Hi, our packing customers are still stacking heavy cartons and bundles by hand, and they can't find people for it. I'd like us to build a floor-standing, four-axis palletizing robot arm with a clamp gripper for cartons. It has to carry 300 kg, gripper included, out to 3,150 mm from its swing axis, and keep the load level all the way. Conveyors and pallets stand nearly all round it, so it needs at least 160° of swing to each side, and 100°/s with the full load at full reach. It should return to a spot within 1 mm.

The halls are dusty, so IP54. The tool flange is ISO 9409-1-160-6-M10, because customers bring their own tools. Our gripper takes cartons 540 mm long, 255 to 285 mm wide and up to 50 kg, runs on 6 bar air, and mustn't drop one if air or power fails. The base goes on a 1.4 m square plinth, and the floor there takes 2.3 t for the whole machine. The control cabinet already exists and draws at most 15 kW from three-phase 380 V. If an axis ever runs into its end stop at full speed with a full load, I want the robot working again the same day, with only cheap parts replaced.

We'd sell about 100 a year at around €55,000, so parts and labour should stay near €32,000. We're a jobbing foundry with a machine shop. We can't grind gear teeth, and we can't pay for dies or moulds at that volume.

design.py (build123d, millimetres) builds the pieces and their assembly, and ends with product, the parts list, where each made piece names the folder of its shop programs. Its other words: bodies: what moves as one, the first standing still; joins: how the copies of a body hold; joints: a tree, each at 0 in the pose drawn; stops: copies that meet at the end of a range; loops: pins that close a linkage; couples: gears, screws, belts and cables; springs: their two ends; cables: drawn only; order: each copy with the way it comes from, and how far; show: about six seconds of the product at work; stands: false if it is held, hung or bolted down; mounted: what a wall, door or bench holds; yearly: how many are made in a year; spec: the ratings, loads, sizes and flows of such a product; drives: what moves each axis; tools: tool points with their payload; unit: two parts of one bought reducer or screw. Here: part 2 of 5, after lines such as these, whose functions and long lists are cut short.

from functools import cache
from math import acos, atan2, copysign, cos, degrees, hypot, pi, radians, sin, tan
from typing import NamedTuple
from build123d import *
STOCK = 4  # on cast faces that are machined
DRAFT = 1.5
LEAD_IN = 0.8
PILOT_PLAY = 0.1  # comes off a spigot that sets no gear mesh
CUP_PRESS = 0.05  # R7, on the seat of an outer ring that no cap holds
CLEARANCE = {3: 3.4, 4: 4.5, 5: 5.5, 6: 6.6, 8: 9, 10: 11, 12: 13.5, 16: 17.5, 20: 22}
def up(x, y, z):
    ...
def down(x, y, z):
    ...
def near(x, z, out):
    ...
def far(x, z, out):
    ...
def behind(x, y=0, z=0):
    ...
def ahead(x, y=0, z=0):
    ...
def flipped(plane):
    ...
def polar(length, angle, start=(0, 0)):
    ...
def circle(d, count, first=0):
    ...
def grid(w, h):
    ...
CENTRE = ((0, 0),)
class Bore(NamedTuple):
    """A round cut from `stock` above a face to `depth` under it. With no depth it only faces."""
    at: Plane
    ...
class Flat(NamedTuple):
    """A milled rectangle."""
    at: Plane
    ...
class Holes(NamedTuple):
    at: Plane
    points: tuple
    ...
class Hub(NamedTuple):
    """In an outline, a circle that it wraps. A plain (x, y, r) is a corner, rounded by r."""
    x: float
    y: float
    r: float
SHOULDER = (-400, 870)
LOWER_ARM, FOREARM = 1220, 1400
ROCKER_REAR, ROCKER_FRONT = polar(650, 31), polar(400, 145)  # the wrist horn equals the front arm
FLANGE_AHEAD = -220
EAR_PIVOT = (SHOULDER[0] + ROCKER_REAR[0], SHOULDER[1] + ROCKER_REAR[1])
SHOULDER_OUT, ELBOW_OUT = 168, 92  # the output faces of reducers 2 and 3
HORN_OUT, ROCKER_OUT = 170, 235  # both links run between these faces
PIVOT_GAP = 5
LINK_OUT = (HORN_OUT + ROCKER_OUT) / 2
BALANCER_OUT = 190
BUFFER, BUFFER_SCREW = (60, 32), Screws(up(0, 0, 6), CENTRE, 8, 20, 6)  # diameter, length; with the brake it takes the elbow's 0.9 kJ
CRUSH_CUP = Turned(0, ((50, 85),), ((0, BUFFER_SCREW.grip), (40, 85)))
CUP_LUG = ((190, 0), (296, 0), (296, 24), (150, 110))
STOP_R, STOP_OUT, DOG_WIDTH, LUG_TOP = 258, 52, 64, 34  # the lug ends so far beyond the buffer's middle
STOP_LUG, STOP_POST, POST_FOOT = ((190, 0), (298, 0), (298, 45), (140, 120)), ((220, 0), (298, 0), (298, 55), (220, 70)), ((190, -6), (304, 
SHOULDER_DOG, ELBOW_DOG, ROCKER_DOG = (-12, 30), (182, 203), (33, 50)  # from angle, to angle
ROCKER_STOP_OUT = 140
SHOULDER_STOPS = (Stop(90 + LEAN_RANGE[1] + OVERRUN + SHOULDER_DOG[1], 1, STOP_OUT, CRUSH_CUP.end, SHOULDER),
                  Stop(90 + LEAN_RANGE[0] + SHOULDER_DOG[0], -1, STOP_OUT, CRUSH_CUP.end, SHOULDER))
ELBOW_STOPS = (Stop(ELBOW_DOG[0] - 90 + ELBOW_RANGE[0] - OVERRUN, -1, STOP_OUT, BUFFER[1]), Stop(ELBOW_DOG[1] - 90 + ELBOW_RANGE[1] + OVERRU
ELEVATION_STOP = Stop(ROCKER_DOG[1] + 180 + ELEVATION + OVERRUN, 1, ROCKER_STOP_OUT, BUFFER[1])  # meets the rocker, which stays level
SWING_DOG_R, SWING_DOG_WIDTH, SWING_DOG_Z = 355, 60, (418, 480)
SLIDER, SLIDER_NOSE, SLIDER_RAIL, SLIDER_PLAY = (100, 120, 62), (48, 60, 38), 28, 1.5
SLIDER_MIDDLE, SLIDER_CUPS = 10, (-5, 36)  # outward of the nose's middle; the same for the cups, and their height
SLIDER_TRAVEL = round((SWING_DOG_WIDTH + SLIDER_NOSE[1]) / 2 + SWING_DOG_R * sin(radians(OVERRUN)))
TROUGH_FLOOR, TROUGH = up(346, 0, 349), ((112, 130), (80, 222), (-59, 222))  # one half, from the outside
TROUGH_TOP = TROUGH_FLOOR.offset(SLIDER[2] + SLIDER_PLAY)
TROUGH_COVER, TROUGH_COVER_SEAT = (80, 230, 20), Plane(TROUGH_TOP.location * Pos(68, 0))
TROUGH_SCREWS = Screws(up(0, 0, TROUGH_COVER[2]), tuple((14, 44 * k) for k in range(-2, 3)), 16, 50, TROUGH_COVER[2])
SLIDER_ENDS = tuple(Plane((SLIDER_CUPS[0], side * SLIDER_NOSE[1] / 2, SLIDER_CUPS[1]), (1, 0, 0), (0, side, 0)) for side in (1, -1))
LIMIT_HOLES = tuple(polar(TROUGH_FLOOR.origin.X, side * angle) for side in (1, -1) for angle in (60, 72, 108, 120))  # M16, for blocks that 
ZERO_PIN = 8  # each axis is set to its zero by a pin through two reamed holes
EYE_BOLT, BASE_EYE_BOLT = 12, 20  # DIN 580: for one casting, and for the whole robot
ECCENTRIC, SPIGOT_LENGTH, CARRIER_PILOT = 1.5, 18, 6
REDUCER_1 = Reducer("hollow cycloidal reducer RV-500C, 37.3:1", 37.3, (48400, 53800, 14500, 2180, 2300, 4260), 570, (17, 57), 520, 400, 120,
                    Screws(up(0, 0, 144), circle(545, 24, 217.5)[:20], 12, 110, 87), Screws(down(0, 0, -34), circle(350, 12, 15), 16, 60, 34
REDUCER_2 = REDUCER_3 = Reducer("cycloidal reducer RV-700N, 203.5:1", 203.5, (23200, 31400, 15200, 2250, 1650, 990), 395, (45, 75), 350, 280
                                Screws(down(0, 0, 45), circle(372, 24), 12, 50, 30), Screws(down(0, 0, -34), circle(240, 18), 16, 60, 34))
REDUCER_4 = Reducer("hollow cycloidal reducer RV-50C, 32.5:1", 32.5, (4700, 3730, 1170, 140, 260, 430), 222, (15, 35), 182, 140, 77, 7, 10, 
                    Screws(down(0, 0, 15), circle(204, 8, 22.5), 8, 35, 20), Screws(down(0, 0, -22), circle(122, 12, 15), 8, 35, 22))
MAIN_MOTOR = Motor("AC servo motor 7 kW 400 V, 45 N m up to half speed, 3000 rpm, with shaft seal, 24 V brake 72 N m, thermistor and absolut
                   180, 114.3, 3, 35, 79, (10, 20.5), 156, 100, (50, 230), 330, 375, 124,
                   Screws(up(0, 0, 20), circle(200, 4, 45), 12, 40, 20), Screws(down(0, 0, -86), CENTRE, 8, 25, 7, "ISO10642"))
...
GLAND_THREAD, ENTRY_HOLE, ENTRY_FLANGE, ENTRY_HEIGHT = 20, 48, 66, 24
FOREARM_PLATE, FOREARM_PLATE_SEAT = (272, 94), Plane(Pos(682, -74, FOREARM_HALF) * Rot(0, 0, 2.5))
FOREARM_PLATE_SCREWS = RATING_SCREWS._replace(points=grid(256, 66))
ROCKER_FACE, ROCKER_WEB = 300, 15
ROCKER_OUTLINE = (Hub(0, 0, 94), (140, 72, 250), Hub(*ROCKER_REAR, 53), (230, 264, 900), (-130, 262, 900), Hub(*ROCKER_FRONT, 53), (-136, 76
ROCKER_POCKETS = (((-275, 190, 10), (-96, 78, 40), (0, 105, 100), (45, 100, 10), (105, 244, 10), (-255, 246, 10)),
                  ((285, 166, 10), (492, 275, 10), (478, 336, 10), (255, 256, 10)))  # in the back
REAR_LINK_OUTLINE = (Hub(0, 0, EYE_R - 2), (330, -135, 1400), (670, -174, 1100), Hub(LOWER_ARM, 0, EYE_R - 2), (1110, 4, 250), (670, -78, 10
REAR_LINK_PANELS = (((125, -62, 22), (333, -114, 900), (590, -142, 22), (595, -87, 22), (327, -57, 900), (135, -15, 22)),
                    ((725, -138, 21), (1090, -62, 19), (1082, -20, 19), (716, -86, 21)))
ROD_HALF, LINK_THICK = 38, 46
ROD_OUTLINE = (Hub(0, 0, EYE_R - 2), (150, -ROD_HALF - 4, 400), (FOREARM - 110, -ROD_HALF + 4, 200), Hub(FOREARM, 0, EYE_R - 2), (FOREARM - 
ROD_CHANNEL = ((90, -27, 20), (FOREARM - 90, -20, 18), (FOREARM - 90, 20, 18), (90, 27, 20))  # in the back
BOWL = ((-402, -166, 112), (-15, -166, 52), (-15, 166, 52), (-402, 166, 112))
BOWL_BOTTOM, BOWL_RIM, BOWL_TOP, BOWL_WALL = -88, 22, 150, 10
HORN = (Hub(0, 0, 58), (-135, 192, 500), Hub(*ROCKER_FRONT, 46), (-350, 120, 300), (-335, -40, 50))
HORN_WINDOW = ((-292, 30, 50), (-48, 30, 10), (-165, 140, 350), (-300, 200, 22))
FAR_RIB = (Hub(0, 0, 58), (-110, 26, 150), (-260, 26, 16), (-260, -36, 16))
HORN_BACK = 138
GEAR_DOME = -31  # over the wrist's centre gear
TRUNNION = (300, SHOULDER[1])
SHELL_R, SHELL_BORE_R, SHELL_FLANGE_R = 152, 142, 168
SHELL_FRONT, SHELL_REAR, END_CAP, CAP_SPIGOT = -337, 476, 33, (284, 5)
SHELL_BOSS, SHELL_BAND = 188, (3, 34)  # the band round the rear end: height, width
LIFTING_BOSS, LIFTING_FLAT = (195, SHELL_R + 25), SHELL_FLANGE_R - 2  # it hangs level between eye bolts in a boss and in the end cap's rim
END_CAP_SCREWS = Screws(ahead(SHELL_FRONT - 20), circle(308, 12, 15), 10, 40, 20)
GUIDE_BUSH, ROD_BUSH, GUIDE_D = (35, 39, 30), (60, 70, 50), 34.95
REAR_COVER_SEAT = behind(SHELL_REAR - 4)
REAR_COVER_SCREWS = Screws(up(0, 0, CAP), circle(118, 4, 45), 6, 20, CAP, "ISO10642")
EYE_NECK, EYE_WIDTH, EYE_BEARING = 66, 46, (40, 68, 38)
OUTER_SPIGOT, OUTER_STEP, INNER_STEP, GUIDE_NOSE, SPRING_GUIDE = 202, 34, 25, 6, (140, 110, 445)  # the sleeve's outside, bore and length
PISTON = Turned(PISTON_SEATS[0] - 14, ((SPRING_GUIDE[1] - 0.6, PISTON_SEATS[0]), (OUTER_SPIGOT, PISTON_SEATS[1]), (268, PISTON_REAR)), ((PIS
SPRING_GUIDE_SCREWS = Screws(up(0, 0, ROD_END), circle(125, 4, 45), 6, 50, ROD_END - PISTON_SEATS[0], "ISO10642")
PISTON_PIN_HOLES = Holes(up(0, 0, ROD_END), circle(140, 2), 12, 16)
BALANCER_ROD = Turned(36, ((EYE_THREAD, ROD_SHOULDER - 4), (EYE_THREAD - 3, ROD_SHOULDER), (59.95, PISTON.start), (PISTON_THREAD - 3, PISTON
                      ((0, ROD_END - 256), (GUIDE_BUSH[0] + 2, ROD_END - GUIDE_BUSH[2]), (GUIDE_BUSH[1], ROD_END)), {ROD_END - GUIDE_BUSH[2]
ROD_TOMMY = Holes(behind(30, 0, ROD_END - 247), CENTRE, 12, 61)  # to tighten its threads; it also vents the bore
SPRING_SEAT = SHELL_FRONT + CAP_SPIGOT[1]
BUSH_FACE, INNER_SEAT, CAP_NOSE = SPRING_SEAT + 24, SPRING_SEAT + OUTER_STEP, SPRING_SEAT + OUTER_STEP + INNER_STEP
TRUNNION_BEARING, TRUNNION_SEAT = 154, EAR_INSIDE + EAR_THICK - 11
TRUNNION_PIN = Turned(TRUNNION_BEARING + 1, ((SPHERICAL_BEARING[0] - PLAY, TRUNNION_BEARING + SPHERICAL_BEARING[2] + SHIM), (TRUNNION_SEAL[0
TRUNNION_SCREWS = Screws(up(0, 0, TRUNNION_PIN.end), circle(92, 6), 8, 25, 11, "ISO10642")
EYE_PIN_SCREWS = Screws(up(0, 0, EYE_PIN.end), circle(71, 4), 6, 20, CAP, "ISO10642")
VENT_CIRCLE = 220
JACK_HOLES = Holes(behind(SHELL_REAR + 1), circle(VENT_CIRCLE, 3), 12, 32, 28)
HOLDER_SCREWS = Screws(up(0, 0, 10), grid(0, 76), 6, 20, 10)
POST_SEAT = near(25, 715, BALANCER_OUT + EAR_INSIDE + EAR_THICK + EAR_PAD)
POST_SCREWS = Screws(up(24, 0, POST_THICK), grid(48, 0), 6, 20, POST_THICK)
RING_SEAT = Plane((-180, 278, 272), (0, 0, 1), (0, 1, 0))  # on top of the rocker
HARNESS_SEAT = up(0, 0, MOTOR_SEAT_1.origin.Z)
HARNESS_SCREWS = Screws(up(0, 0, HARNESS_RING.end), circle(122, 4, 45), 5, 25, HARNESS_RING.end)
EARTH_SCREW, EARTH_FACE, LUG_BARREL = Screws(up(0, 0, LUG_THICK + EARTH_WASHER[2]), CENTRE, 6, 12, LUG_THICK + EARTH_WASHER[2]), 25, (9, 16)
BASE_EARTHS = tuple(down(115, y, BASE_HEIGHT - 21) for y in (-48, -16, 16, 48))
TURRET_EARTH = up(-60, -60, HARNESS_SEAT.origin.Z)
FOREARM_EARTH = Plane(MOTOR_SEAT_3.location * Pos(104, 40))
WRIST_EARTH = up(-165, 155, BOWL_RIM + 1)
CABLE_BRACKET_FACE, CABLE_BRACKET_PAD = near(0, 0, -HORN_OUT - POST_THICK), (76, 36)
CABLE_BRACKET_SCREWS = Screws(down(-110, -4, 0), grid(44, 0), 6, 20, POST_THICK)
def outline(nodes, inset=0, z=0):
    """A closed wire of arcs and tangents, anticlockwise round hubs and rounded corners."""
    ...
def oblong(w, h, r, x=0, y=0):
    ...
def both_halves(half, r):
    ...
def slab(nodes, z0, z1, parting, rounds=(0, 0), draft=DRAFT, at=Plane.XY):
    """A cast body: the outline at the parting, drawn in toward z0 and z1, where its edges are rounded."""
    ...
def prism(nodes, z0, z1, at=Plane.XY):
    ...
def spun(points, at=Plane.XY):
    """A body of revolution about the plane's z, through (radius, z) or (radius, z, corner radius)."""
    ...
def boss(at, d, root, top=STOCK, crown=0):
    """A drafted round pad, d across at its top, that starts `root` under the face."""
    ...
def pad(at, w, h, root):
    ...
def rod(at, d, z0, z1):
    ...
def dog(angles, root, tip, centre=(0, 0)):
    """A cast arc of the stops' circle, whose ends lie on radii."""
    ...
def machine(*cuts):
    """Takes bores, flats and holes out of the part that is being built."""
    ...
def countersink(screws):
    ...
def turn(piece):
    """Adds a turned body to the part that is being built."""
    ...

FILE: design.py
def case_seat(output, reducer, cored):
    """The pilot bore and tapped holes under a reducer's flange."""
    face = flipped(output.offset(reducer.flange[1]))
    return [Bore(face, reducer.spigot_d, SPIGOT_LENGTH + 2, cored, 0, True), reducer.case_screws.on(output).tapped()]


def carrier_seat(output, reducer):
    """The face, pilot and screw holes that take a reducer's output."""
    rim, screws = output.offset(CARRIER_PILOT), reducer.carrier_screws.on(output)
    return [Bore(rim, reducer.carrier_d, CARRIER_PILOT, fit=True), Bore(rim, reducer.carrier_d + 44, cored=reducer.carrier_d - 2), screws.seats(), screws.through()]


def motor_seat(face, motor, depth):
    return [Bore(face, motor.spigot_d, depth, fit=True), motor.screws.on(face).tapped()]


def coaxial_motor_seat(face):
    """The pilot is finished from the reducer's side, in one set-up with the reducer's own; the motor's side gets its face and lead-in."""
    d, wall = MAIN_MOTOR.spigot_d, MOTOR_GAP - 8
    return [Bore(flipped(face.offset(-wall)), d, wall - LEAD_IN, 102, 0, True, lead_in=0),
            Bore(face, 266, cored=102), Bore(face, d - 0.6, 8, 102, 0), Bore(face, d, 6, d, fit=True), MAIN_MOTOR.screws.on(face).tapped()]


def roof_seat(roof, stage, seal, cored):
    """The seats of a centre gear's bearing and of the tube seal above it, cut in one set-up with the reducer's pilot."""
    _, d, width = stage.bearing
    return [Bore(roof, d + 16, cored=cored), Bore(roof, d, width + GEAR_FLOAT, cored, 0, True), Bore(roof.offset(-width - GEAR_FLOAT), d - 6, GEAR_RELIEF - GEAR_FLOAT, cored, 0),
            Bore(roof.offset(-width - GEAR_RELIEF), seal[1], seal[2], cored, 0, True)]


def pin_seat(face, pivot, across):
    """The face, bore and thread that carry a pivot's pin."""
    return [Bore(face, across), Bore(face, pivot.bearing[0], pivot.spigot + 1, stock=0, fit=True), pivot.screw.on(face).tapped()]


def eye_seat(face, pivot, across):
    """Both faces of the eye that turns on a pivot, with the seats of bearing and seal."""
    back, mouth, cored = flipped(face.offset(PIVOT_GAP)), face.offset(pivot.bearing_end + PIVOT_GAP), eye_core(pivot)
    cage_room = [Bore(face.offset(PIVOT_SPACER + pivot.cup_inset), pivot.cup_abutment_d, pivot.cup_inset, cored, 0)] * bool(pivot.cup_inset)
    return [Bore(back, across, cored=cored), Bore(back, pivot.seal[1] + 2, 1, cored, 0), Bore(mouth, across, cored=cored),
            Bore(mouth, pivot.bearing[1], pivot.bearing[2] + PIVOT_GAP - pivot.cup_inset, cored, 0, True), *cage_room,
            Bore(face.offset(PIVOT_SPACER), pivot.seal[1], PIVOT_SPACER - PIVOT_GAP - 0.7, cored, 0, True), pivot.cap_screws.on(face).tapped()]


def eye_core(pivot):
    return pivot.seal[1] - 2 * STOCK


def cover_seat(face):
    return [Flat(face, COVER[0] + 12, COVER[1] + 12), COVER_SCREWS.on(face).tapped()]


def sunk_tooling(face, points, sunk, depth):
    return [Holes(face, points, TOOLING_SINK, sunk), Holes(face.offset(-sunk), points, TOOLING_HOLE, depth - sunk)]


def earth_seat(face):
    return [Bore(face, EARTH_FACE), EARTH_SCREW.on(face).tapped()]


def grease_ports(face, points, wall):
    return Holes(face, points, GREASE_PLUG, wall + 7, min(wall + 3, 18))


def nipple_hole(face, wall):
    return Holes(face, CENTRE, GREASE_PLUG, wall + 4, wall + 2, fine=GREASE_PITCH)


def radial(r, angle, z, centre=(0, 0)):
    return Plane((*polar(r, angle, centre), z), (0, 0, 1), (*polar(1, angle), 0))


def zero_hole(face, depth, points=CENTRE):
    return Holes(face, points, ZERO_PIN, depth, reamed=True)


def dowel_holes(face, points):
    """Blind in both pieces, so that the pin is shut in between the two drill points."""
    return Holes(face, tuple((x, y * face.z_dir.Z) for x, y in points), DOWEL[0], DOWEL[1] / 2, reamed=True)


def lifting_hole(face):
    return Holes(face, CENTRE, EYE_BOLT, 30, 24)


def plate_blank(size, corner, screws, window=None):
    with BuildSketch() as blank:
        RectangleRounded(*size[:2], corner)
        if window:
            RectangleRounded(*window, mode=Mode.SUBTRACT)
        with Locations(*screws.points):
            Circle(CLEARANCE[screws.d] / 2, mode=Mode.SUBTRACT)
    return blank.sketch


# ================================================================ Base
def base_corners(z):
    rise = (z - FOOT) / (BASE_HEIGHT - FOOT)
    return both_halves([(a[0] + (b[0] - a[0]) * rise, a[1] + (b[1] - a[1]) * rise) for a, b in zip(BASE_BOTTOM, BASE_TOP)], 30)


def base_section(inset, z):
    return outline(base_corners(z), inset, z)


def base_facet(k, share, z):
    """The plane that touches the wall between corners k and k + 1."""
    (a, b), (c, d) = ([Vector(*corner[:2], level) for corner in base_corners(level)[k:k + 2]] for level in (z, z + 1))
    here, above = a + (b - a) * share, c + (d - c) * share
    return Plane(here, b - a, (b - a).cross(above - here))


RATING_SEAT, DRAIN_OUTLET = base_facet(8, *RATING_PLACE).offset(2), base_facet(2, 0.5, 150)
DRAIN_SEAT = down(*DRAINS[REDUCER_1.name], BASE_EARTHS[0].origin.Z)


def base_walls(inset, z0, z1):
    return Solid.make_loft([base_section(inset, z0), base_section(inset, z1)], ruled=True)


@cache
def base_skin():
    with BuildPart() as skin:
        add(base_walls(0, FOOT - 10, BASE_HEIGHT))
        fillet(skin.faces().sort_by(Axis.Z)[-1].edges(), 12)
        add(slab(both_halves(FOOT_HALF, 50), STOCK, FOOT, STOCK, (0, 6)))
        add(spun([(0, BASE_HEIGHT - 5), (BASE_NECK_D / 2 + 2, BASE_HEIGHT - 5), (BASE_NECK_D / 2, 362, 6), (0, 362)]))
        add(boss(OUTPUT_1.offset(CARRIER_PILOT), REDUCER_1.carrier_d + 36, 8))
        add([boss(down(x, y, 0), 62, 8) for x, y in ANCHORS])
        w, h = RATING_PLATE
        add(Solid.make_loft([outline(oblong(w + 24, h + 70, 12, 0, -22), z=-8), outline(oblong(w + 6, h + 6, 6))], ruled=True).moved(RATING_SEAT.location))
        depth = SLIDER[2] + SLIDER_PLAY + STOCK
        add(slab(both_halves(TROUGH, 14), -38, depth, -38, at=TROUGH_FLOOR))
        run = oblong(SLIDER[0] + 2 * SLIDER_PLAY, SLIDER_NOSE[1] + 2 * (CRUSH_CUP.end + SLIDER_TRAVEL), 6, SLIDER_MIDDLE)
        add(slab(run, 0, depth + 1, 0, draft=-DRAFT, at=TROUGH_FLOOR), mode=Mode.SUBTRACT)
    return skin.part


@cache
def base_cores():
    with BuildPart() as room:
        add(base_walls(BASE_WALL, STOCK, BASE_HEIGHT - BASE_ROOF))
        fillet(room.faces().sort_by(Axis.Z)[-1].edges(), 10)
        extrude(Face(base_section(BASE_WALL + 6, STOCK)), 50, dir=(0, 0, -1))
        add(rod(Plane.XY, CABLE_TUBE_1.inside[0][0], 300, 410))
        add(prism(oblong(*BOX_WINDOW), -40, 0, BOX_SEAT))
    return [room.part]


BASE_CUTS = [
    Holes(up(0, 0, FOOT), grid(300, 1120) + ((-440, 0),), TOOLING_HOLE, FOOT),
    Bore(down(0, 0, 0), 70, points=ANCHORS),
    Bore(up(0, 0, FOOT - 2), 48, points=ANCHORS), Holes(up(0, 0, FOOT - 2), ANCHORS, 24, FOOT),
    *carrier_seat(OUTPUT_1, REDUCER_1),
    Bore(OUTPUT_1, TUBE_SEAL_1[0], -CABLE_TUBE_1.start, CABLE_TUBE_1.inside[0][0], 0, True),
    Flat(ZERO_SEAT, ZERO_BLOCK[0] + 14, ZERO_BLOCK[1] + 14), ZERO_SCREWS.on(ZERO_SEAT).tapped(BASE_ROOF), dowel_holes(ZERO_SEAT, ZERO_DOWELS),
    Flat(Plane(TROUGH_TOP.location * Pos((TROUGH[0][0] + TROUGH[2][0]) / 2, 0)), TROUGH[0][0] - TROUGH[2][0] + 4, 2 * TROUGH[2][1] + 4), TROUGH_SCREWS.on(TROUGH_COVER_SEAT).tapped(),
    Holes(up(0, 0, BASE_HEIGHT), LIMIT_HOLES, 16, 31, 28), Holes(up(0, 0, FOOT), BASE_EYES, BASE_EYE_BOLT, FOOT + 5, FOOT + 1),
    Bore(DRAIN_SEAT, 22), Holes(DRAIN_SEAT, CENTRE, GREASE_PLUG, 36, 10, fine=GREASE_PITCH), Holes(DRAIN_OUTLET, CENTRE, AIR_HOLE, BASE_WALL + 7, BASE_WALL + 4, fine=1.5),
    RATING_SCREWS.on(RATING_SEAT).tapped(),
    BOX_SCREWS.on(BOX_SEAT).tapped(BASE_WALL), *(cut for face in BASE_EARTHS for cut in earth_seat(face)),
]


def make_base():
    with BuildPart() as base:
        add(base_skin())
        add(base_cores(), mode=Mode.SUBTRACT)
        machine(*BASE_CUTS)
    return base.part


def rating_plate_blank():
    return plate_blank(RATING_PLATE, 3, RATING_SCREWS)


def make_rating_plate():
    with BuildPart() as plate:
        extrude(rating_plate_blank(), NAME_PLATE)
    return plate.part


SWING_STOP_CUTS = [
    *(Flat(face(side * SLIDER_NOSE[0] / 2, 0, SLIDER[2] + 27), SLIDER[1] + 30, 54, (SLIDER[0] - SLIDER_NOSE[0]) / 2 + side * SLIDER_MIDDLE) for face, side in ((behind, 1), (ahead, -1))),
    *(Flat(ahead(SLIDER_MIDDLE + SLIDER[0] / 2 - SLIDER_RAIL, side * (SLIDER_NOSE[1] / 2 + 22), (SLIDER[2] + SLIDER_NOSE[2]) / 2), 44, 130, SLIDER[0] - SLIDER_RAIL) for side in (1, -1)),
    *(BUFFER_SCREW.on(end).tapped() for end in SLIDER_ENDS),
]


def make_swing_stop():
    with BuildPart() as slider:
        with Locations((SLIDER_MIDDLE, 0)):
            Box(*SLIDER[:2], SLIDER[2] + SLIDER_NOSE[2], align=(Align.CENTER, Align.CENTER, Align.MIN))
        machine(*SWING_STOP_CUTS)
    return slider.part


def make_crush_cup():
    with BuildPart() as cup:
        turn(CRUSH_CUP)
        machine(BUFFER_SCREW.through())
    return cup.part


def trough_cover_blank():
    return plate_blank(TROUGH_COVER, 10, TROUGH_SCREWS)


def make_swing_stop_cover():
    with BuildPart() as cover:
        extrude(trough_cover_blank(), TROUGH_COVER[2])
    return cover.part


@cache
def connector_box_skin():
    """Its ears are screwed from outside, so that box and panel come off the base together, on the harness's slack."""
    with BuildPart() as skin:
        add(slab(oblong(BOX[0] + 4, BOX[1] + 4, 18), -2, BOX[2] + 2, -2, draft=1))
        add([slab(oblong(BOX_EAR, 2 * BOX_EAR, 14, x, y - copysign(BOX_EAR / 2 + 4, y)), -2, BOX_SCREWS.grip + 2, -2) for x, y in BOX_SCREWS.points])
        add(slab(oblong(BOX[0] - 2 * BOX_WALL, BOX[1] - 2 * BOX_WALL - 3, 12), BOX_WALL, BOX[2] + 3, BOX[2] + 3, (5, 0), 1), mode=Mode.SUBTRACT)
    return skin.part


CONNECTOR_BOX_CUTS = [Flat(down(0, 0, 0), BOX[0] + 14, BOX[1] + 2 * BOX_EAR, 2), Flat(up(0, 0, BOX[2]), BOX[0] + 10, BOX[1] + 10, 2),
                      BOX_SCREWS.seats(), BOX_SCREWS.through(), PANEL_SCREWS.tapped(),
                      Holes(down(0, 0, 0), tuple((x, -y) for x, y in BOX_GLANDS.values()), GLAND_THREAD, BOX_WALL + 7, BOX_WALL + 4, fine=1.5)]


def make_connector_box():
    with BuildPart() as box:
        add(connector_box_skin())
        machine(*CONNECTOR_BOX_CUTS)
    return box.part


PANEL_HOLES = [*(Holes(up(*socket, SHEET), SOCKET_SCREWS.points, SOCKET_SCREWS.d, SHEET + 4, SHEET + 2) for socket in SOCKETS),
               Holes(up(*BOARD_CENTRE, SHEET), LID_SCREWS.points, LID_SCREWS.d, SHEET + 4, SHEET + 2),
               Holes(up(0, 0, SHEET), BRAKE_BUTTONS, BUTTON_HOLE, SHEET + 4, SHEET + 2, fine=0.75),
               Holes(up(0, 0, SHEET), (AIR_INLET,), AIR_HOLE, SHEET + 6, SHEET + 3, fine=1.5)]
STANDOFF_HOLES = Holes(up(0, 0, SHEET), BOARD_SCREWS.points, 4.2, SHEET + 1)


def panel_blank():
    with BuildSketch() as blank:
        RectangleRounded(*BOX[:2], 16)
        with Locations(*SOCKETS):
            RectangleRounded(*SOCKET_CUTOUT, 2, mode=Mode.SUBTRACT)
        with Locations(BOARD_CENTRE):
            RectangleRounded(*LID_WINDOW, 3, mode=Mode.SUBTRACT)
        with Locations(*PANEL_SCREWS.points):
            Circle(CLEARANCE[PANEL_SCREWS.d] / 2, mode=Mode.SUBTRACT)
    return blank.sketch


def make_connector_panel():
    with BuildPart() as panel:
        extrude(panel_blank(), SHEET)
        machine(*PANEL_HOLES)
    return panel.part


def make_panel_gasket():
    with BuildPart() as gasket:
        with BuildSketch():
            RectangleRounded(*BOX[:2], 16)
            RectangleRounded(BOX[0] - 24, BOX[1] - 24, 12, mode=Mode.SUBTRACT)
            with Locations(*PANEL_SCREWS.points):
                Circle(CLEARANCE[PANEL_SCREWS.d] / 2, mode=Mode.SUBTRACT)
        extrude(amount=GASKET)
    return gasket.part


def lid_blank(window=None):
    return plate_blank(LID, 8, LID_SCREWS, window)


def make_service_lid():
    with BuildPart() as lid:
        extrude(lid_blank(), SHEET)
        machine(STANDOFF_HOLES)
    return lid.part


def make_lid_gasket():
    with BuildPart() as gasket:
        extrude(lid_blank((*LID_WINDOW, 3)), GASKET)
    return gasket.part


def make_service_board():
    with BuildPart() as board:
        with BuildSketch():
            Rectangle(*BOARD[:2])
            with Locations(*BOARD_SCREWS.points):
                Circle(1.6, mode=Mode.SUBTRACT)
            with Locations(CELL_PLACE), Locations(*CELL_HOLES):
                Circle(CELL_HOLE_D / 2, mode=Mode.SUBTRACT)
        extrude(amount=BOARD[2])
    return board.part


ZERO_BLOCK_CUTS = [Flat(behind(-5, 0, ZERO_SCREWS.grip + 45), ZERO_BLOCK[1] + 30, 90, 30), ZERO_SCREWS.through(),
                   zero_hole(behind(-5, 0, ZERO_HEIGHT), 24), dowel_holes(down(0, 0, 0), ZERO_DOWELS)]


def make_zero_block():
    """Guides the setting pin of axis 1 into the turret's dog, at a swing of -90 degrees."""
    with BuildPart() as block:
        Box(*ZERO_BLOCK, align=(Align.CENTER, Align.CENTER, Align.MIN))
        machine(*ZERO_BLOCK_CUTS)
    return block.part


# ================================================================ Turret
CASE_SEAT_2 = flipped(OUTPUT_2.offset(REDUCER_2.flange[1]))


@cache
def turret_skin():
    bottom = RING_FACE.origin.Z
    with BuildPart() as skin:
        add(spun([(0, bottom - STOCK), (RING_R, bottom - STOCK), (RING_R, RING_TOP - 4, 8), (DOME_R + 3, RING_TOP, 3), (DOME_R, DECK + 9, 14), (0, DECK + 9)], Plane.XY.rotated((0, 0, 180))))
        add(slab(oblong(700, 415, 20, 0, DECK - 200), -RING_FLAT, RING_FLAT, 0, draft=1, at=Plane.XZ), mode=Mode.INTERSECT)
        add(slab(CHEEK, CHEEK_BACK, CHEEK_OUT, 0, (14, 12), at=Plane.XZ))
        add([slab(oblong(*CHEEK_RIB, *middle), 10, CHEEK_OUT + 9, 10, (0, 7), at=Plane.XZ) for middle in CHEEK_RIBS])
        add([slab(stop.lug(CUP_LUG), -20, stop.out + LUG_TOP, 0, (4, 4), at=Plane.XZ) for stop in SHOULDER_STOPS])
        add(boss(CASE_SEAT_2, REDUCER_2.flange_d + 1, 20))
        add(spun([(0, 0), (MOTOR_WELL_R, 0, 12), (MOTOR_WELL_R + 3, 90), (0, 90)], MOTOR_WELL), mode=Mode.SUBTRACT)
        low, high = SWING_DOG_Z
        add(slab(oblong(70, high - low, 8, 35 - SWING_DOG_R, (low + high) / 2), -SWING_DOG_WIDTH / 2, SWING_DOG_WIDTH / 2, 0, (3, 3), at=Plane.XZ))
        add(boss(MOTOR_SEAT_2, 256, 20))
        add(slab(oblong(190, 90, 8, 0, MOTOR_SEAT_1.origin.Z - 38), -MOTOR_PAD_END, 72, 0, draft=1, at=Plane.XZ))
    return skin.part


@cache
def turret_cores():
    bottom, roof = RING_FACE.origin.Z, GEAR_ROOF_1.origin.Z - 2
    pilot_1, pilot_2, floor_2 = REDUCER_1.spigot_d / 2 - STOCK, REDUCER_2.spigot_d / 2 - STOCK, REDUCER_2.length + 8
    gear_room_1 = spun([(0, bottom - 50), (RING_R + 15, bottom - 50), (RING_R + 15, bottom - STOCK), (pilot_1, bottom - STOCK), (pilot_1, 470, 10),
                        (235, 476, 8), (235, 500, 8), (140, 500, 6), (140, roof, 6), (48, roof), (48, 620), (0, 620)])
    gear_room_2 = spun([(0, 0), (pilot_2, 0), (pilot_2, floor_2, 12), (52, floor_2), (52, 250), (0, 250)], OUTPUT_2)
    pocket = slab(CHEEK_POCKET, CHEEK_BACK - 40, CHEEK_OUT - 40, CHEEK_BACK - 40, draft=1, at=Plane.XZ)
    return [gear_room_1, gear_room_2, pocket, prism(oblong(150, 240, 20, SHOULDER[0], 10), CHEEK_FLAT, CHEEK_FLAT + 50)]


TURRET_PORTS = [grease_ports(MOTOR_WELL.offset(-2), circle(300, 2, 90), 22), grease_ports(up(0, 0, DECK), ((135, 85), (170, 75)), 45)]
TURRET_CUTS = [
    *sunk_tooling(RING_FACE.offset(STOCK), circle(592, 8, 22.5), 44, 96),
    Bore(RING_FACE, 2 * RING_R + 6, cored=REDUCER_1.spigot_d - 10),
    Bore(RING_FACE, REDUCER_1.spigot_d, SPIGOT_LENGTH + 2, REDUCER_1.spigot_d - 10, 0, True),
    *roof_seat(GEAR_ROOF_1, SPUR_1, TUBE_SEAL_1, 94),
    Flat(MOTOR_SEAT_1, 216, 208, 8), Flat(Plane(HARNESS_SEAT.location * Pos(16, 0)), 184, 160, 8),
    Flat(up(70, -182, DECK), 368, 154, 8), Flat(up(184, 0, DECK), 152, 240, 8),
    *motor_seat(MOTOR_SEAT_1, MAIN_MOTOR, 6), Bore(MOTOR_SEAT_1.offset(-6), 84, 61, stock=0),
    REDUCER_1.case_screws.on(OUTPUT_1).seats(), REDUCER_1.case_screws.on(OUTPUT_1).through(),
    BRACKET_SCREWS.tapped(), dowel_holes(up(0, 0, DECK), BRACKET_DOWELS),
    Bore(CASE_SEAT_2, REDUCER_2.flange_d + 6, cored=REDUCER_2.spigot_d - 10),
    *case_seat(OUTPUT_2, REDUCER_2, REDUCER_2.spigot_d - 10),
    *coaxial_motor_seat(MOTOR_SEAT_2),
    *(BUFFER_SCREW.on(stop.seat).on(Plane.XZ).tapped() for stop in SHOULDER_STOPS),
    Bore(TURRET_PORTS[0].at, 22, points=TURRET_PORTS[0].points), *TURRET_PORTS,
    HARNESS_SCREWS.on(HARNESS_SEAT).tapped(), EARTH_SCREW.on(TURRET_EARTH).tapped(),
    zero_hole(ahead(-SWING_DOG_R, 0, ZERO_SEAT.origin.Z + ZERO_HEIGHT), 14), zero_hole(up(SHOULDER[0], -STOP_OUT, CHEEK_FLAT), 11),
    lifting_hole(up(SHOULDER[0], 0, CHEEK_FLAT)), lifting_hole(up(208, 80, DECK)),
]


def make_turret():
    with BuildPart() as turret:
        add(turret_skin())
        add(turret_cores(), mode=Mode.SUBTRACT)
        machine(*TURRET_CUTS)
    return turret.part


ACROSS = Plane((0, 0, 0), (0, -1, 0), (-1, 0, 0))  # for sections in (out, z)
TRUNNION_SIDES = (near(*TRUNNION, BALANCER_OUT), far(*TRUNNION, BALANCER_OUT))
POST_PAD = Plane(POST_SEAT.location * Pos(POST_SCREWS.at.origin.X, 0))


@cache
def bracket_skin():
    face, back = BALANCER_OUT + EAR_INSIDE + EAR_THICK, BALANCER_OUT - EAR_INSIDE - EAR_THICK
    section = ((back, 500, 5), (DOME_R - 70, 500, 5), (face, 640, 70), (face, CRANK_Z[0] + 25, 30), (EAR_TIP_OUT, CRANK_Z[1], 20), (EAR_TIP_OUT, 1300, 5), (back, 1300, 5))
    with BuildPart() as skin:
        add(slab(BRACKET_SIDE, back - 5, face + 5, BRACKET_PARTING, draft=1, at=Plane.XZ))
        add(prism(section, -500, 300, ACROSS), mode=Mode.INTERSECT)
        add([spun([(0, -10), (d / 2 + 4, -10), (d / 2, EAR_PAD, 2), (0, EAR_PAD)], near(*place, face)) for place, d in EAR_PADS])
        add(boss(POST_PAD, 72, 12))
    return skin.part


@cache
def bracket_cores():
    inner, back, floor, tip = BALANCER_OUT + EAR_INSIDE, BALANCER_OUT - EAR_INSIDE, DECK + SOLE, ROCKER_OUT - STOCK
    cradle = ((back, floor, 16), (240, floor, 60), (inner, 685, 70), (inner, CRANK_Z[0] - 12, 30), (tip, CRANK_Z[1] - 35, 25), (tip, 1320, 5), (back - 70, 1320, 5), (back - 70, FAR_EAR_TOP, 5), (back, FAR_EAR_TOP, 8))
    with BuildPart() as room:
        add(prism(cradle, -460, 190, ACROSS))
        add(prism(oblong(300, 200, 8, FAR_EAR_FROM - 150, 100 - SOLE_FROM), DECK - 40, FAR_EAR_TOP + 20))
        add(rod(TRUNNION_SIDES[0], TRUNNION_SEAL[0] - 2 * STOCK, -270, 270))
    return [room.part]


BRACKET_CUTS = [
    Holes(up(0, 0, DECK + SOLE), ((-30, -130), (60, -205), (130, -70)), TOOLING_HOLE, SOLE + 8),
    Holes(near(0, 0, BALANCER_OUT + EAR_INSIDE + EAR_THICK), ((-20, 705), (300, 720), (255, 1020)), TOOLING_HOLE, 2 * EAR_THICK),
    Holes(far(300, 720, BALANCER_OUT - EAR_INSIDE - EAR_THICK), CENTRE, TOOLING_HOLE, EAR_THICK + 2),
    Flat(down(66, -110, DECK), 380, 340, 6), BRACKET_SCREWS.seats(), BRACKET_SCREWS.through(),
    dowel_holes(down(0, 0, DECK), BRACKET_DOWELS),
    *(cut for side in TRUNNION_SIDES for cut in (
        Bore(side.offset(TRUNNION_SEAT), TRUNNION_PIN.outside[-1][0] + 2, cored=50, stock=12),
        Bore(side.offset(TRUNNION_SEAT), TRUNNION_SEAL[0], TRUNNION_SEAT - EAR_INSIDE + 1, 50, 0, True), TRUNNION_SCREWS.on(side).tapped())),
    *pin_seat(far(*EAR_PIVOT, ROCKER_OUT), LINK_PIVOT, 130),
    Bore(POST_PAD, 80, stock=6), POST_SCREWS.on(POST_SEAT).tapped(),
]


def make_balancer_bracket():
    """A cradle for the balancer's trunnions, whose near ear rises to the rear link."""
    with BuildPart() as bracket:
        add(bracket_skin())
        add(bracket_cores(), mode=Mode.SUBTRACT)
        machine(*BRACKET_CUTS)
    return bracket.part


# ================================================================ Lower arm
ARM_OUTPUTS = (down(0, 0, SHOULDER_OUT), down(LOWER_ARM, 0, ELBOW_OUT))
ROCKER_PIN_SEAT = up(LOWER_ARM, 0, ROCKER_OUT - PIVOT_GAP)
ELBOW_ZERO = sum(ELBOW_DOG) / 2  # the pins go through the dogs, with the lower arm upright and the forearm square to it


def hub_relief(r):
    """Round toward the shank, and running out steeply through both of its sides."""
    return Hub(0, 0, r), (*polar(200, 130, polar(r, 40)), 20), (-340, 340, 20), (*polar(300, 170, polar(r, -100)), 20)

@cache
def lower_arm_skin():
    (relief_r, ledge), socket_floor = HUB_RELIEF, SHOULDER_OUT - CARRIER_PILOT - STOCK
    with BuildPart() as skin:
        add(slab(SHANK, ARM_BACK, ARM_FACE, BALANCER_OUT, (20, 22)))
        add(slab(hub_relief(relief_r), ARM_BACK - 10, ledge, ledge, (0, 6), -DRAFT), mode=Mode.SUBTRACT)
        add(spun([(0, ledge - 1), (HUB_SOCKET + 1, ledge - 1), (HUB_SOCKET, socket_floor, 6), (0, socket_floor)]), mode=Mode.SUBTRACT)
        add(slab(HEAD_OUTLINE, ARM_BACK + 2, HEAD_FACE, BALANCER_OUT, (16, 20)))
        add(boss(ARM_OUTPUTS[1].offset(CARRIER_PILOT), REDUCER_3.carrier_d + 36, 16))
        add(boss(ROCKER_PIN_SEAT, 2 * ELBOW_RECESS[1] - 8, 10))
        add([pad(window, COVER[0] + 8, COVER[1] + 8, 4) for window in ARM_WINDOWS])
        add([dog(angles, ARM_BACK + 24, STOP_OUT - LUG_TOP, (x, 0)) for angles, x in ((SHOULDER_DOG, 0), (ELBOW_DOG, LOWER_ARM))])
    return skin.part


def elbow_recess():
    (outer, inner, floor), top, seat = ELBOW_RECESS, ROCKER_PIN_SEAT.origin.Z + STOCK, ROCKER_PIVOT.bearing[0] / 2 - STOCK
    return spun([(inner + 3, floor, 8), (outer - 4, floor, 8), (outer, top), (outer, top + 40), (0, top + 40),
                 (0, top - ROCKER_PIVOT.spigot), (seat, top - ROCKER_PIVOT.spigot, 6), (seat, top), (inner, top)], up(LOWER_ARM, 0, 0))


@cache
def lower_arm_cores():
    with BuildPart() as room:
        add(slab(SHANK_ROOM, ARM_BACK + ARM_WALL, ARM_FACE - ARM_WALL, BALANCER_OUT, (12, 12)))
        add(slab(HEAD_ROOM, ARM_BACK + ARM_WALL + 4, HEAD_FACE - ARM_WALL - 2, BALANCER_OUT, (10, 10)))
        add(slab(oblong(DOG_RIB[0], 400, 5, LOWER_ARM - STOP_R + 10), ARM_BACK, ARM_BACK + ARM_WALL + DOG_RIB[1], ARM_BACK), mode=Mode.SUBTRACT)
        add(slab(hub_relief(HUB_RELIEF[0] + HUB_WALL), ARM_BACK, HUB_RELIEF[1] + HUB_WALL, ARM_BACK, (0, 16)), mode=Mode.SUBTRACT)
        add([prism(oblong(*WINDOW), -30, 50, window) for window in ARM_WINDOWS])
    (outer, inner, floor), (step_r, step) = SHOULDER_RECESS, SHOULDER_STEP
    shoulder = spun([(0, floor + SHOULDER_BOSS), (inner, floor + SHOULDER_BOSS, 14), (inner + 4, floor, 8), (step_r - 1, floor, 8), (step_r, floor + step, 4),
                     (outer - 3, floor + step, 6), (outer, ARM_FACE + 40), (0, ARM_FACE + 40)])
    with BuildPart() as fork:
        add(prism(FORK_SLOT, BALANCER_OUT - FORK_WIDTH / 2, BALANCER_OUT + FORK_WIDTH / 2))
        add(spun([(0, ARM_BACK - 30), (16, ARM_BACK - 30), (16, BALANCER_OUT), (24, BALANCER_OUT), (24, ARM_FACE + 30), (0, ARM_FACE + 30)], up(*LUG, 0)))
    hollows = [spun([(0, -42), (42, -42), (36, top, 16), (0, top)], flipped(output)) for output, top in zip(ARM_OUTPUTS, (63, 43))]
    return [room.part, shoulder, elbow_recess(), fork.part, *hollows]


LOWER_ARM_CUTS = [
    *(cut for output in ARM_OUTPUTS for cut in sunk_tooling(output.offset(CARRIER_PILOT + STOCK), ARM_JACKS.points, 16, 48)), ARM_JACKS,
    *carrier_seat(ARM_OUTPUTS[0], REDUCER_2), *carrier_seat(ARM_OUTPUTS[1], REDUCER_3),
    *(cut for window in ARM_WINDOWS for cut in cover_seat(window)),
    zero_hole(radial(STOP_R + DOG_WIDTH / 2, 0, STOP_OUT), DOG_WIDTH + 1), zero_hole(radial(STOP_R + DOG_WIDTH / 2, ELBOW_ZERO, STOP_OUT, (LOWER_ARM, 0)), DOG_WIDTH + 1),
    lifting_hole(behind(LOWER_ARM + HEAD_OUTLINE[2].r, 0, 170)),
    Bore(down(*LUG, ARM_BACK), EYE_BEARING[0] - 0.6, 62, 30),
    Bore(up(*LUG, ARM_FACE - 2), 92, cored=46), Bore(up(*LUG, ARM_FACE - 2), 56, 66, 46, 0, True),
    Bore(up(*LUG, BALANCER_OUT - FORK_WIDTH / 2), EYE_BEARING[0], 62, EYE_BEARING[0] - 0.6, 0, True, lead_in=0), EYE_PIN_SCREWS.on(up(*LUG, 0)).tapped(),
    *pin_seat(ROCKER_PIN_SEAT, ROCKER_PIVOT, 130),
    *(cut for seat in ARM_HOLDERS for cut in (Flat(seat, 56, 104, 5), Holes(seat, HOLDER_SCREWS.points, HOLDER_SCREWS.d, ARM_WALL + 6, ARM_WALL + 3))),
]


def make_lower_arm():
    with BuildPart() as arm:
        add(lower_arm_skin())
        add(lower_arm_cores(), mode=Mode.SUBTRACT)
        machine(*LOWER_ARM_CUTS)
    return arm.part


# ================================================================ Forearm
@cache
def forearm_skin():
    with BuildPart() as skin:
        add(slab(FOREARM_OUTLINE, -FOREARM_HALF, FOREARM_HALF, 0, (12, 12)))
        add([boss(face, 96, 30) for face in (up(FOREARM, 0, TIP_HALF), down(FOREARM, 0, -TIP_HALF))])
        add([boss(ELBOW_DOME, ELBOW_DOME_D, 10, 0), boss(MOTOR_SEAT_3, 256, 28)])
        add([slab(stop.lug(STOP_LUG), -20, stop.out + LUG_TOP, 0, (4, 4)) for stop in ELBOW_STOPS])
        add(slab(ELEVATION_STOP.lug(POST_FOOT), -20, FOREARM_HALF - 16, 0, (4, 4)))
        add(slab(ELEVATION_STOP.lug(STOP_POST), 0, ELEVATION_STOP.out + LUG_TOP, 0, (0, 4)))
        add([pad(window, COVER[0] + 4, COVER[1] + 4, 8) for window in FOREARM_WINDOWS])
    return skin.part


@cache
def forearm_cores():
    inside = FOREARM_HALF - FOREARM_WALL
    with BuildPart() as room:
        add(slab(FOREARM_ROOM, -inside, inside, 0, (6, 6)))
        add([prism(oblong(*WINDOW), -30, 50, window) for window in FOREARM_WINDOWS])
    rim, pilot, flange, floor = REDUCER_3.flange_d / 2 + 4, REDUCER_3.spigot_d / 2 - STOCK, REDUCER_3.flange[1] - STOCK, REDUCER_3.length + 8
    ring = spun([(0, -30), (rim, -30), (rim, flange), (pilot, flange), (pilot, 114, 4), (rim - 2, 120, 8), (rim - 2, floor - 20, 10), (pilot + 4, floor, 10),
                 (52, floor), (52, 250), (0, 250)], OUTPUT_3)
    tip = spun([(0, -140), (27, -140), (27, -56), (37, -46), (37, 46), (27, 56), (27, 140), (0, 140)], up(FOREARM, 0, 0))
    post = spun([(0, -55), (18, -55), (18, 40, 12), (0, 40)], up(*ELEVATION_STOP.point(STOP_R - 12, 38), 0))
    return [room.part, ring, tip, post]


FOREARM_PORTS = grease_ports(ELBOW_DOME.offset(-2), circle(320, 2, 97.5), 12)
FOREARM_CUTS = [
    *(Holes(face(x, y, 0).offset(FOREARM_HALF), CENTRE, TOOLING_HOLE, FOREARM_WALL + 1) for face in (up, down) for x, y in ((265, 20), (215, -155), (750, -60), (1290, -20))),
    *coaxial_motor_seat(MOTOR_SEAT_3), EARTH_SCREW.on(FOREARM_EARTH).tapped(),
    *(BUFFER_SCREW.on(stop.seat).tapped() for stop in (*ELBOW_STOPS, ELEVATION_STOP)), zero_hole(radial(ELBOW_RING_R, ELBOW_ZERO - 90, STOP_OUT), 12),
    lifting_hole(Plane(radial(ELBOW_RING_R, -84.5, 0).location * Pos(0, -130))), FOREARM_PLATE_SCREWS.on(FOREARM_PLATE_SEAT).tapped(),
    *(cut for window in FOREARM_WINDOWS for cut in cover_seat(window)),
    Bore(FOREARM_PORTS.at, 22, points=FOREARM_PORTS.points), FOREARM_PORTS,
    Bore(down(FOREARM, 0, -TIP_HALF), 106, cored=50), Bore(down(FOREARM, 0, -TIP_HALF), TIP_BORE - 0.6, 50, 50, 0),
    Bore(flipped(OUTPUT_3.offset(REDUCER_3.flange[1])), REDUCER_3.flange_d + 4, cored=REDUCER_3.spigot_d - 10),
    *case_seat(OUTPUT_3, REDUCER_3, REDUCER_3.spigot_d - 10),
    Bore(up(FOREARM, 0, TIP_HALF), 106, cored=50), Bore(up(FOREARM, 0, TIP_HALF), TIP_BORE - 0.6, 50, 50, 0),
    Bore(up(FOREARM, 0, TIP_HALF), TIP_BORE, 2 * TIP_HALF + 0.5, TIP_BORE - 0.6, 0, True),
    Holes(WRIST_PIN_SCREWS.at.offset(6), WRIST_PIN_SCREWS.points, WRIST_PIN_SCREWS.d, 38, 35),
]


def make_forearm():
    with BuildPart() as forearm:
        add(forearm_skin())
        add(forearm_cores(), mode=Mode.SUBTRACT)
        machine(*FOREARM_CUTS)
    return forearm.part


def forearm_plate_blank():
    return plate_blank(FOREARM_PLATE, 6, FOREARM_PLATE_SCREWS)


def make_forearm_plate():
    with BuildPart() as plate:
        extrude(forearm_plate_blank(), NAME_PLATE)
    return plate.part


# ================================================================ Rocker and links
ROCKER_HUB = up(0, 0, ROCKER_OUT - PIVOT_GAP)
ROCKER_PINS = (down(*ROCKER_REAR, ROCKER_OUT), down(*ROCKER_FRONT, ROCKER_OUT))
REAR_LINK_EYES = (down(0, 0, ROCKER_OUT), down(LOWER_ARM, 0, ROCKER_OUT))
ROD_EYES = (down(0, 0, ROCKER_OUT), up(FOREARM, 0, HORN_OUT))


@cache
def rocker_skin():
    parting, back = ROCKER_FACE - ROCKER_WEB, ROCKER_OUT + 4
    with BuildPart() as skin:
        add(slab(ROCKER_OUTLINE, back, ROCKER_FACE, parting, (5, 12)))
        add(slab(oblong(108, 32, 8, RING_SEAT.origin.X, RING_SEAT.origin.Y - 13), back + 8, ROCKER_FACE - 3, parting))
        add([slab(pocket, back - 5, parting - 1, back - 5, (0, 6), 3) for pocket in ROCKER_POCKETS], mode=Mode.SUBTRACT)
        add(dog(ROCKER_DOG, back + 2, ROCKER_STOP_OUT - LUG_TOP))
        add([boss(face, 86, 10) for face in ROCKER_PINS])
        add([boss(face, ROCKER_PIVOT.cap_d + 4, 14) for face in (flipped(ROCKER_HUB.offset(PIVOT_GAP)), ROCKER_HUB.offset(ROCKER_PIVOT.bearing_end + PIVOT_GAP))])
    return skin.part


def rocker_cores():
    return [rod(ROCKER_HUB, eye_core(ROCKER_PIVOT), -30, 110)]


ROCKER_CUTS = [
    Holes(up(0, 0, ROCKER_FACE), ((-200, 205), (30, 145), (400, 270)), TOOLING_HOLE, ROCKER_WEB + 3),
    *(cut for face in ROCKER_PINS for cut in pin_seat(face, LINK_PIVOT, 104)),
    *eye_seat(ROCKER_HUB, ROCKER_PIVOT, ROCKER_PIVOT.cap_d + 12),
    Flat(up(RING_SEAT.origin.X, RING_SEAT.origin.Y + 13, ROCKER_OUT + 10), 150, 26, 53), HOLDER_SCREWS.on(RING_SEAT).tapped(),
]


def make_rocker():
    with BuildPart() as rocker:
        add(rocker_skin())
        add(rocker_cores(), mode=Mode.SUBTRACT)
        machine(*ROCKER_CUTS)
    return rocker.part


def link_eye(x):
    half = (ROCKER_OUT - HORN_OUT) / 2 - PIVOT_GAP + STOCK
    return spun([(0, -half), (EYE_R - 1, -half), (EYE_R, 0), (EYE_R - 1, half), (0, half)], up(x, 0, LINK_OUT))


def link_cores(eyes):
    return [rod(eye, eye_core(LINK_PIVOT), -25, 90) for eye in eyes]


@cache
def rear_link_skin():
    back, face = LINK_OUT - LINK_THICK / 2, LINK_OUT + LINK_THICK / 2
    with BuildPart() as skin:
        add(slab(REAR_LINK_OUTLINE, back, face, LINK_OUT, (9, 9)))
        add([link_eye(0), link_eye(LOWER_ARM)])
        add([slab(panel, face - 5, face + 1, face + 1, (5, 0), 35) for panel in REAR_LINK_PANELS], mode=Mode.SUBTRACT)
        add([slab(panel, back - 1, LINK_OUT - 1, back - 1, (0, 6), 5) for panel in REAR_LINK_PANELS], mode=Mode.SUBTRACT)
    return skin.part


REAR_LINK_CUTS = [Holes(up(0, 0, LINK_OUT + LINK_THICK / 2), ((170, -48), (555, -110), (1050, -44)), TOOLING_HOLE, 28),
                  *(cut for eye in REAR_LINK_EYES for cut in eye_seat(eye, LINK_PIVOT, 2 * EYE_R + 6))]


def make_rear_link():
    """Bowed, so that it clears the head of the lower arm when that leans back."""
    with BuildPart() as link:
        add(rear_link_skin())
        add(link_cores(REAR_LINK_EYES), mode=Mode.SUBTRACT)
        machine(*REAR_LINK_CUTS)
    return link.part


@cache
def front_rod_skin():
    back, face = LINK_OUT - LINK_THICK / 2, LINK_OUT + LINK_THICK / 2
    with BuildPart() as skin:
        add(slab(ROD_OUTLINE, back, face - 4, LINK_OUT, (5, 14)))
        add([link_eye(0), link_eye(FOREARM)])
        add(slab(ROD_CHANNEL, back - 1, LINK_OUT - 1, back - 1, (0, 6), 5), mode=Mode.SUBTRACT)
    return skin.part


FRONT_ROD_CUTS = [Holes(up(FOREARM / 2, 0, LINK_OUT + LINK_THICK / 2), grid(1160, 0) + CENTRE, TOOLING_HOLE, 28),
                  *(cut for eye in ROD_EYES for cut in eye_seat(eye, LINK_PIVOT, 2 * EYE_R + 6))]


def make_front_rod():
    with BuildPart() as link:
        add(front_rod_skin())
        add(link_cores(ROD_EYES), mode=Mode.SUBTRACT)
        machine(*FRONT_ROD_CUTS)
    return link.part


# ================================================================ Wrist
WRIST_SIDES = (near(0, 0, 0), far(0, 0, 0))
HORN_SEAT = near(*ROCKER_FRONT, HORN_OUT)
WRIST_FACE = flipped(OUTPUT_4.offset(REDUCER_4.flange[1]))
CABLE_BRACKET_HOLES = CABLE_BRACKET_SCREWS.on(CABLE_BRACKET_FACE).tapped()


@cache
def wrist_skin():
    axis, floor, face = up(FLANGE_AHEAD, 0, 0), BOWL_BOTTOM + BOWL_WALL, WRIST_FACE.origin.Z
    inside = tuple((x - copysign(BOWL_WALL, x - FLANGE_AHEAD), y - copysign(BOWL_WALL, y), r - BOWL_WALL) for x, y, r in BOWL)
    with BuildPart() as skin:
        add(slab(BOWL, BOWL_BOTTOM, BOWL_TOP, 0, (54, 0)))
        add(slab(inside, floor, BOWL_TOP + 5, 0, (44, 0)), mode=Mode.SUBTRACT)
        add(prism(((-200, BOWL_RIM, 5), (-90, BOWL_RIM, 120), (150, BOWL_TOP + 20, 5), (-200, BOWL_TOP + 20, 5)), 0, 450, ACROSS), mode=Mode.SUBTRACT)
        add(prism(oblong(400, 200, 5, -112, BOWL_RIM + 100), -200, 200, Plane.XZ), mode=Mode.SUBTRACT)
        add(prism(oblong(200, 2 * LUG_INSIDE + 6, 20, 15), -120, 60), mode=Mode.SUBTRACT)
        add(slab(HORN, HORN_BACK, HORN_OUT - 2, HORN_BACK + 15, (8, 10), at=Plane.XZ) - prism(HORN_WINDOW, 100, 200, Plane.XZ))
        add(slab(FAR_RIB, 2 - HORN_OUT, -HORN_BACK - 6, -HORN_BACK - 15, (10, 6), at=Plane.XZ))
        add(pad(CABLE_BRACKET_HOLES.at, *CABLE_BRACKET_PAD, 6))
        add([spun([(0, LUG_INSIDE), (LUG_R, LUG_INSIDE + 2, 5), (LUG_R, HORN_OUT + 2), (0, HORN_OUT + STOCK)], side) for side in WRIST_SIDES])
        add(spun([(0, -68), (34, -68, 10), (40, -30), (40, STOCK), (0, STOCK)], HORN_SEAT))
        add(spun([(0, face - STOCK), (114, face - STOCK), (116, -104, 8), (130, floor - 6), (130, floor - 2), (92, floor - 2), (88, GEAR_DOME, 8), (0, GEAR_DOME)], axis))
        add(slab(oblong(136, 136, 12), -58, STOCK, -58, at=MOTOR_SEAT_4))
    return skin.part


@cache
def wrist_cores():
    pilot, roof = REDUCER_4.spigot_d / 2 - 3, GEAR_ROOF_4.origin.Z - 2
    gear_room = spun([(0, -170), (pilot, -170), (pilot, -96), (75, -92), (75, roof, 4), (19, roof), (19, 0), (0, 0)], up(FLANGE_AHEAD, 0, 0))
    return [gear_room, rod(WRIST_SIDES[0], AXLE_BEARING[1] - 2 * STOCK, -260, 260)]


WRIST_PORTS = grease_ports(up(FLANGE_AHEAD, 0, GEAR_DOME - 2), ((36, 54), (36, -54)), 26)
WRIST_CUTS = [
    Holes(down(FLANGE_AHEAD, 0, BOWL_BOTTOM), ((95, 105), (95, -105), (-100, 95), (-100, -95)), TOOLING_HOLE, 20),
    Holes(near(0, 0, HORN_OUT), ((-240, 205), (-120, 140)), TOOLING_HOLE, 36),
    *(Holes(side.offset(HORN_OUT), ((-200, 0),), TOOLING_HOLE, 36) for side in WRIST_SIDES),
    Bore(WRIST_FACE, 236, cored=174), *case_seat(OUTPUT_4, REDUCER_4, 174),
    *roof_seat(GEAR_ROOF_4, SPUR_4, TUBE_SEAL_4, 36),
    Flat(Plane(MOTOR_SEAT_4.location * Pos(36, 0) * Rot(0, 0, 180)), 210, 168, corner=32), *motor_seat(MOTOR_SEAT_4, WRIST_MOTOR, 8), Bore(MOTOR_SEAT_4.offset(-8), 54, 58, stock=0),
    Bore(WRIST_PORTS.at, 22, points=WRIST_PORTS.points), WRIST_PORTS,
    *(cut for side in WRIST_SIDES for cut in (
        Bore(side.offset(HORN_OUT), 2 * LUG_R + 6, cored=85), Bore(side.offset(HORN_OUT), AXLE_BEARING[1] - 0.6, 66, 85, 0), WRIST_CAP_SCREWS.on(side).tapped())),
    Bore(WRIST_SIDES[1].offset(HORN_OUT), AXLE_BEARING[1], 2 * HORN_OUT + 0.5, AXLE_BEARING[1] - 0.6, 0, True),
    *pin_seat(HORN_SEAT, LINK_PIVOT, 90), *earth_seat(WRIST_EARTH),
    Flat(CABLE_BRACKET_HOLES.at, CABLE_BRACKET_PAD[0] + 6, CABLE_BRACKET_PAD[1] + 6), CABLE_BRACKET_HOLES,
    zero_hole(ahead(FLANGE_AHEAD - 116, 0, -115), 13, grid(28, 0)),  # for the gauge whose pin finds the hole in the flange's rim
]


def make_wrist_housing():
    with BuildPart() as wrist:
        add(wrist_skin())
        add(wrist_cores(), mode=Mode.SUBTRACT)
        machine(*WRIST_CUTS)
    return wrist.part


# ================================================================ Balancer
SHELL_SIDES = (up(0, 0, 0), down(0, 0, 0))
LIFTING_SEATS = tuple(Plane((LIFTING_BOSS[0], side * LIFTING_BOSS[1], 0), (1, 0, 0), (0, side, 0)) for side in (1, -1))


@cache
def shell_skin():
    band_r, seam = SHELL_R + SHELL_BAND[0], SHELL_REAR - SHELL_BAND[1]
    with BuildPart() as skin:
        add(spun([(0, SHELL_FRONT - STOCK), (SHELL_BORE_R - 4, SHELL_FRONT - STOCK), (SHELL_FLANGE_R, SHELL_FRONT - 2.5), (SHELL_FLANGE_R, SHELL_FRONT + 36, 5), (SHELL_R, SHELL_FRONT + 42, 6),
                  (SHELL_R, seam - 1), (band_r, seam), (band_r, SHELL_REAR - 3, 14), (0, SHELL_REAR + 3)], behind(0)))
        add([boss(side.offset(SHELL_BOSS), 124, 70) for side in SHELL_SIDES])
        add([spun([(0, -32), (27, -32), (19, 3, 3), (0, 3.6)], seat) for seat in LIFTING_SEATS])
    return skin.part


def shell_cores():
    mouth = CAP_SPIGOT[0] / 2 - STOCK
    return [spun([(0, SHELL_FRONT - 90), (mouth, SHELL_FRONT - 90), (mouth, SHELL_FRONT + 30), (SHELL_BORE_R, SHELL_FRONT + 50), (SHELL_BORE_R, SHELL_REAR - 22, 6),
                  (41, SHELL_REAR - 22), (41, SHELL_REAR + 80), (0, SHELL_REAR + 80)], behind(0))]


SHELL_CUTS = [
    Holes(behind(SHELL_REAR + 1), circle(VENT_CIRCLE, 6), TOOLING_HOLE, 26), JACK_HOLES,  # they stay open as vents
    Bore(ahead(SHELL_FRONT), 2 * SHELL_FLANGE_R + 6, cored=274), Bore(ahead(SHELL_FRONT), CAP_SPIGOT[0], CAP_SPIGOT[1] + 1, 274, 0, True), END_CAP_SCREWS.tapped(),
    Bore(REAR_COVER_SEAT, 144, cored=80, stock=7), Bore(REAR_COVER_SEAT, 90, 19, 80, 0, True), REAR_COVER_SCREWS.on(REAR_COVER_SEAT).tapped(),
    *(cut for side in SHELL_SIDES for cut in (
        Bore(side.offset(SHELL_BOSS), 132), Bore(side.offset(SHELL_BOSS), SPHERICAL_BEARING[1] - CUP_PRESS, SHELL_BOSS - TRUNNION_BEARING, stock=0, fit=True), Bore(side.offset(TRUNNION_BEARING), 82, 2, stock=0))),
    *(cut for seat in LIFTING_SEATS for cut in (Bore(seat, 46), lifting_hole(seat))),
]


def make_balancer_shell():
    with BuildPart() as shell:
        add(shell_skin())
        add(shell_cores(), mode=Mode.SUBTRACT)
        machine(*SHELL_CUTS)
    return shell.part


def end_cap_skin():
    inner, outer = SPRING_GUIDE[0] / 2 + 3, OUTER_SPIGOT / 2 + 3
    return spun([(0, BUSH_FACE + 3), (inner - 14, BUSH_FACE + 3, 3), (inner - 12, CAP_NOSE), (inner, CAP_NOSE), (inner + 1, INNER_SEAT + 3), (outer, INNER_SEAT + 3), (outer + 1, SPRING_SEAT + 3),
                 (SHELL_FLANGE_R + 0.5, SPRING_SEAT + 3), (SHELL_FLANGE_R - 0.5, SHELL_FRONT - END_CAP, 4), (0, SHELL_FRONT - END_CAP)], behind(0))


def end_cap_cores():
    return [rod(behind(SHELL_FRONT), ROD_BUSH[0] + 3, -70, 40)]


END_CAP_CUTS = [
    Holes(ahead(SHELL_FRONT - END_CAP), circle(102, 4), TOOLING_HOLE, END_CAP + BUSH_FACE - SHELL_FRONT + STOCK),  # they stay open as vents
    Bore(behind(BUSH_FACE), 86, cored=60), Bore(behind(INNER_SEAT), OUTER_SPIGOT + 14, stock=INNER_STEP, spigot=SPRING_GUIDE[0]),
    Bore(behind(SPRING_SEAT), 2 * SHELL_FLANGE_R + 6, stock=OUTER_STEP, spigot=OUTER_SPIGOT),
    Bore(behind(SHELL_FRONT), 2 * SHELL_FLANGE_R + 6, stock=CAP_SPIGOT[1], spigot=CAP_SPIGOT[0] - PILOT_PLAY),
    Bore(behind(BUSH_FACE), ROD_BUSH[1], ROD_BUSH[2], 60, 0, True), END_CAP_SCREWS.seats(END_CAP - END_CAP_SCREWS.grip), END_CAP_SCREWS.through(),
    Flat(behind(SHELL_FRONT - END_CAP - 0.5, LIFTING_FLAT + 13), 26, 110, END_CAP + 1), lifting_hole(far(SHELL_FRONT - END_CAP / 2, 0, -LIFTING_FLAT)),
]


def make_balancer_end_cap():
    with BuildPart() as cap:
        add(end_cap_skin())
        add(end_cap_cores(), mode=Mode.SUBTRACT)
        machine(*END_CAP_CUTS)
    return cap.part


def make_balancer_rod():
    with BuildPart() as piston_rod:
        turn(BALANCER_ROD)
        machine(ROD_TOMMY)
    return piston_rod.part


def make_balancer_piston():
    with BuildPart() as piston:
        turn(PISTON)
        machine(PISTON_PIN_HOLES)
        countersink(SPRING_GUIDE_SCREWS)
    return piston.part
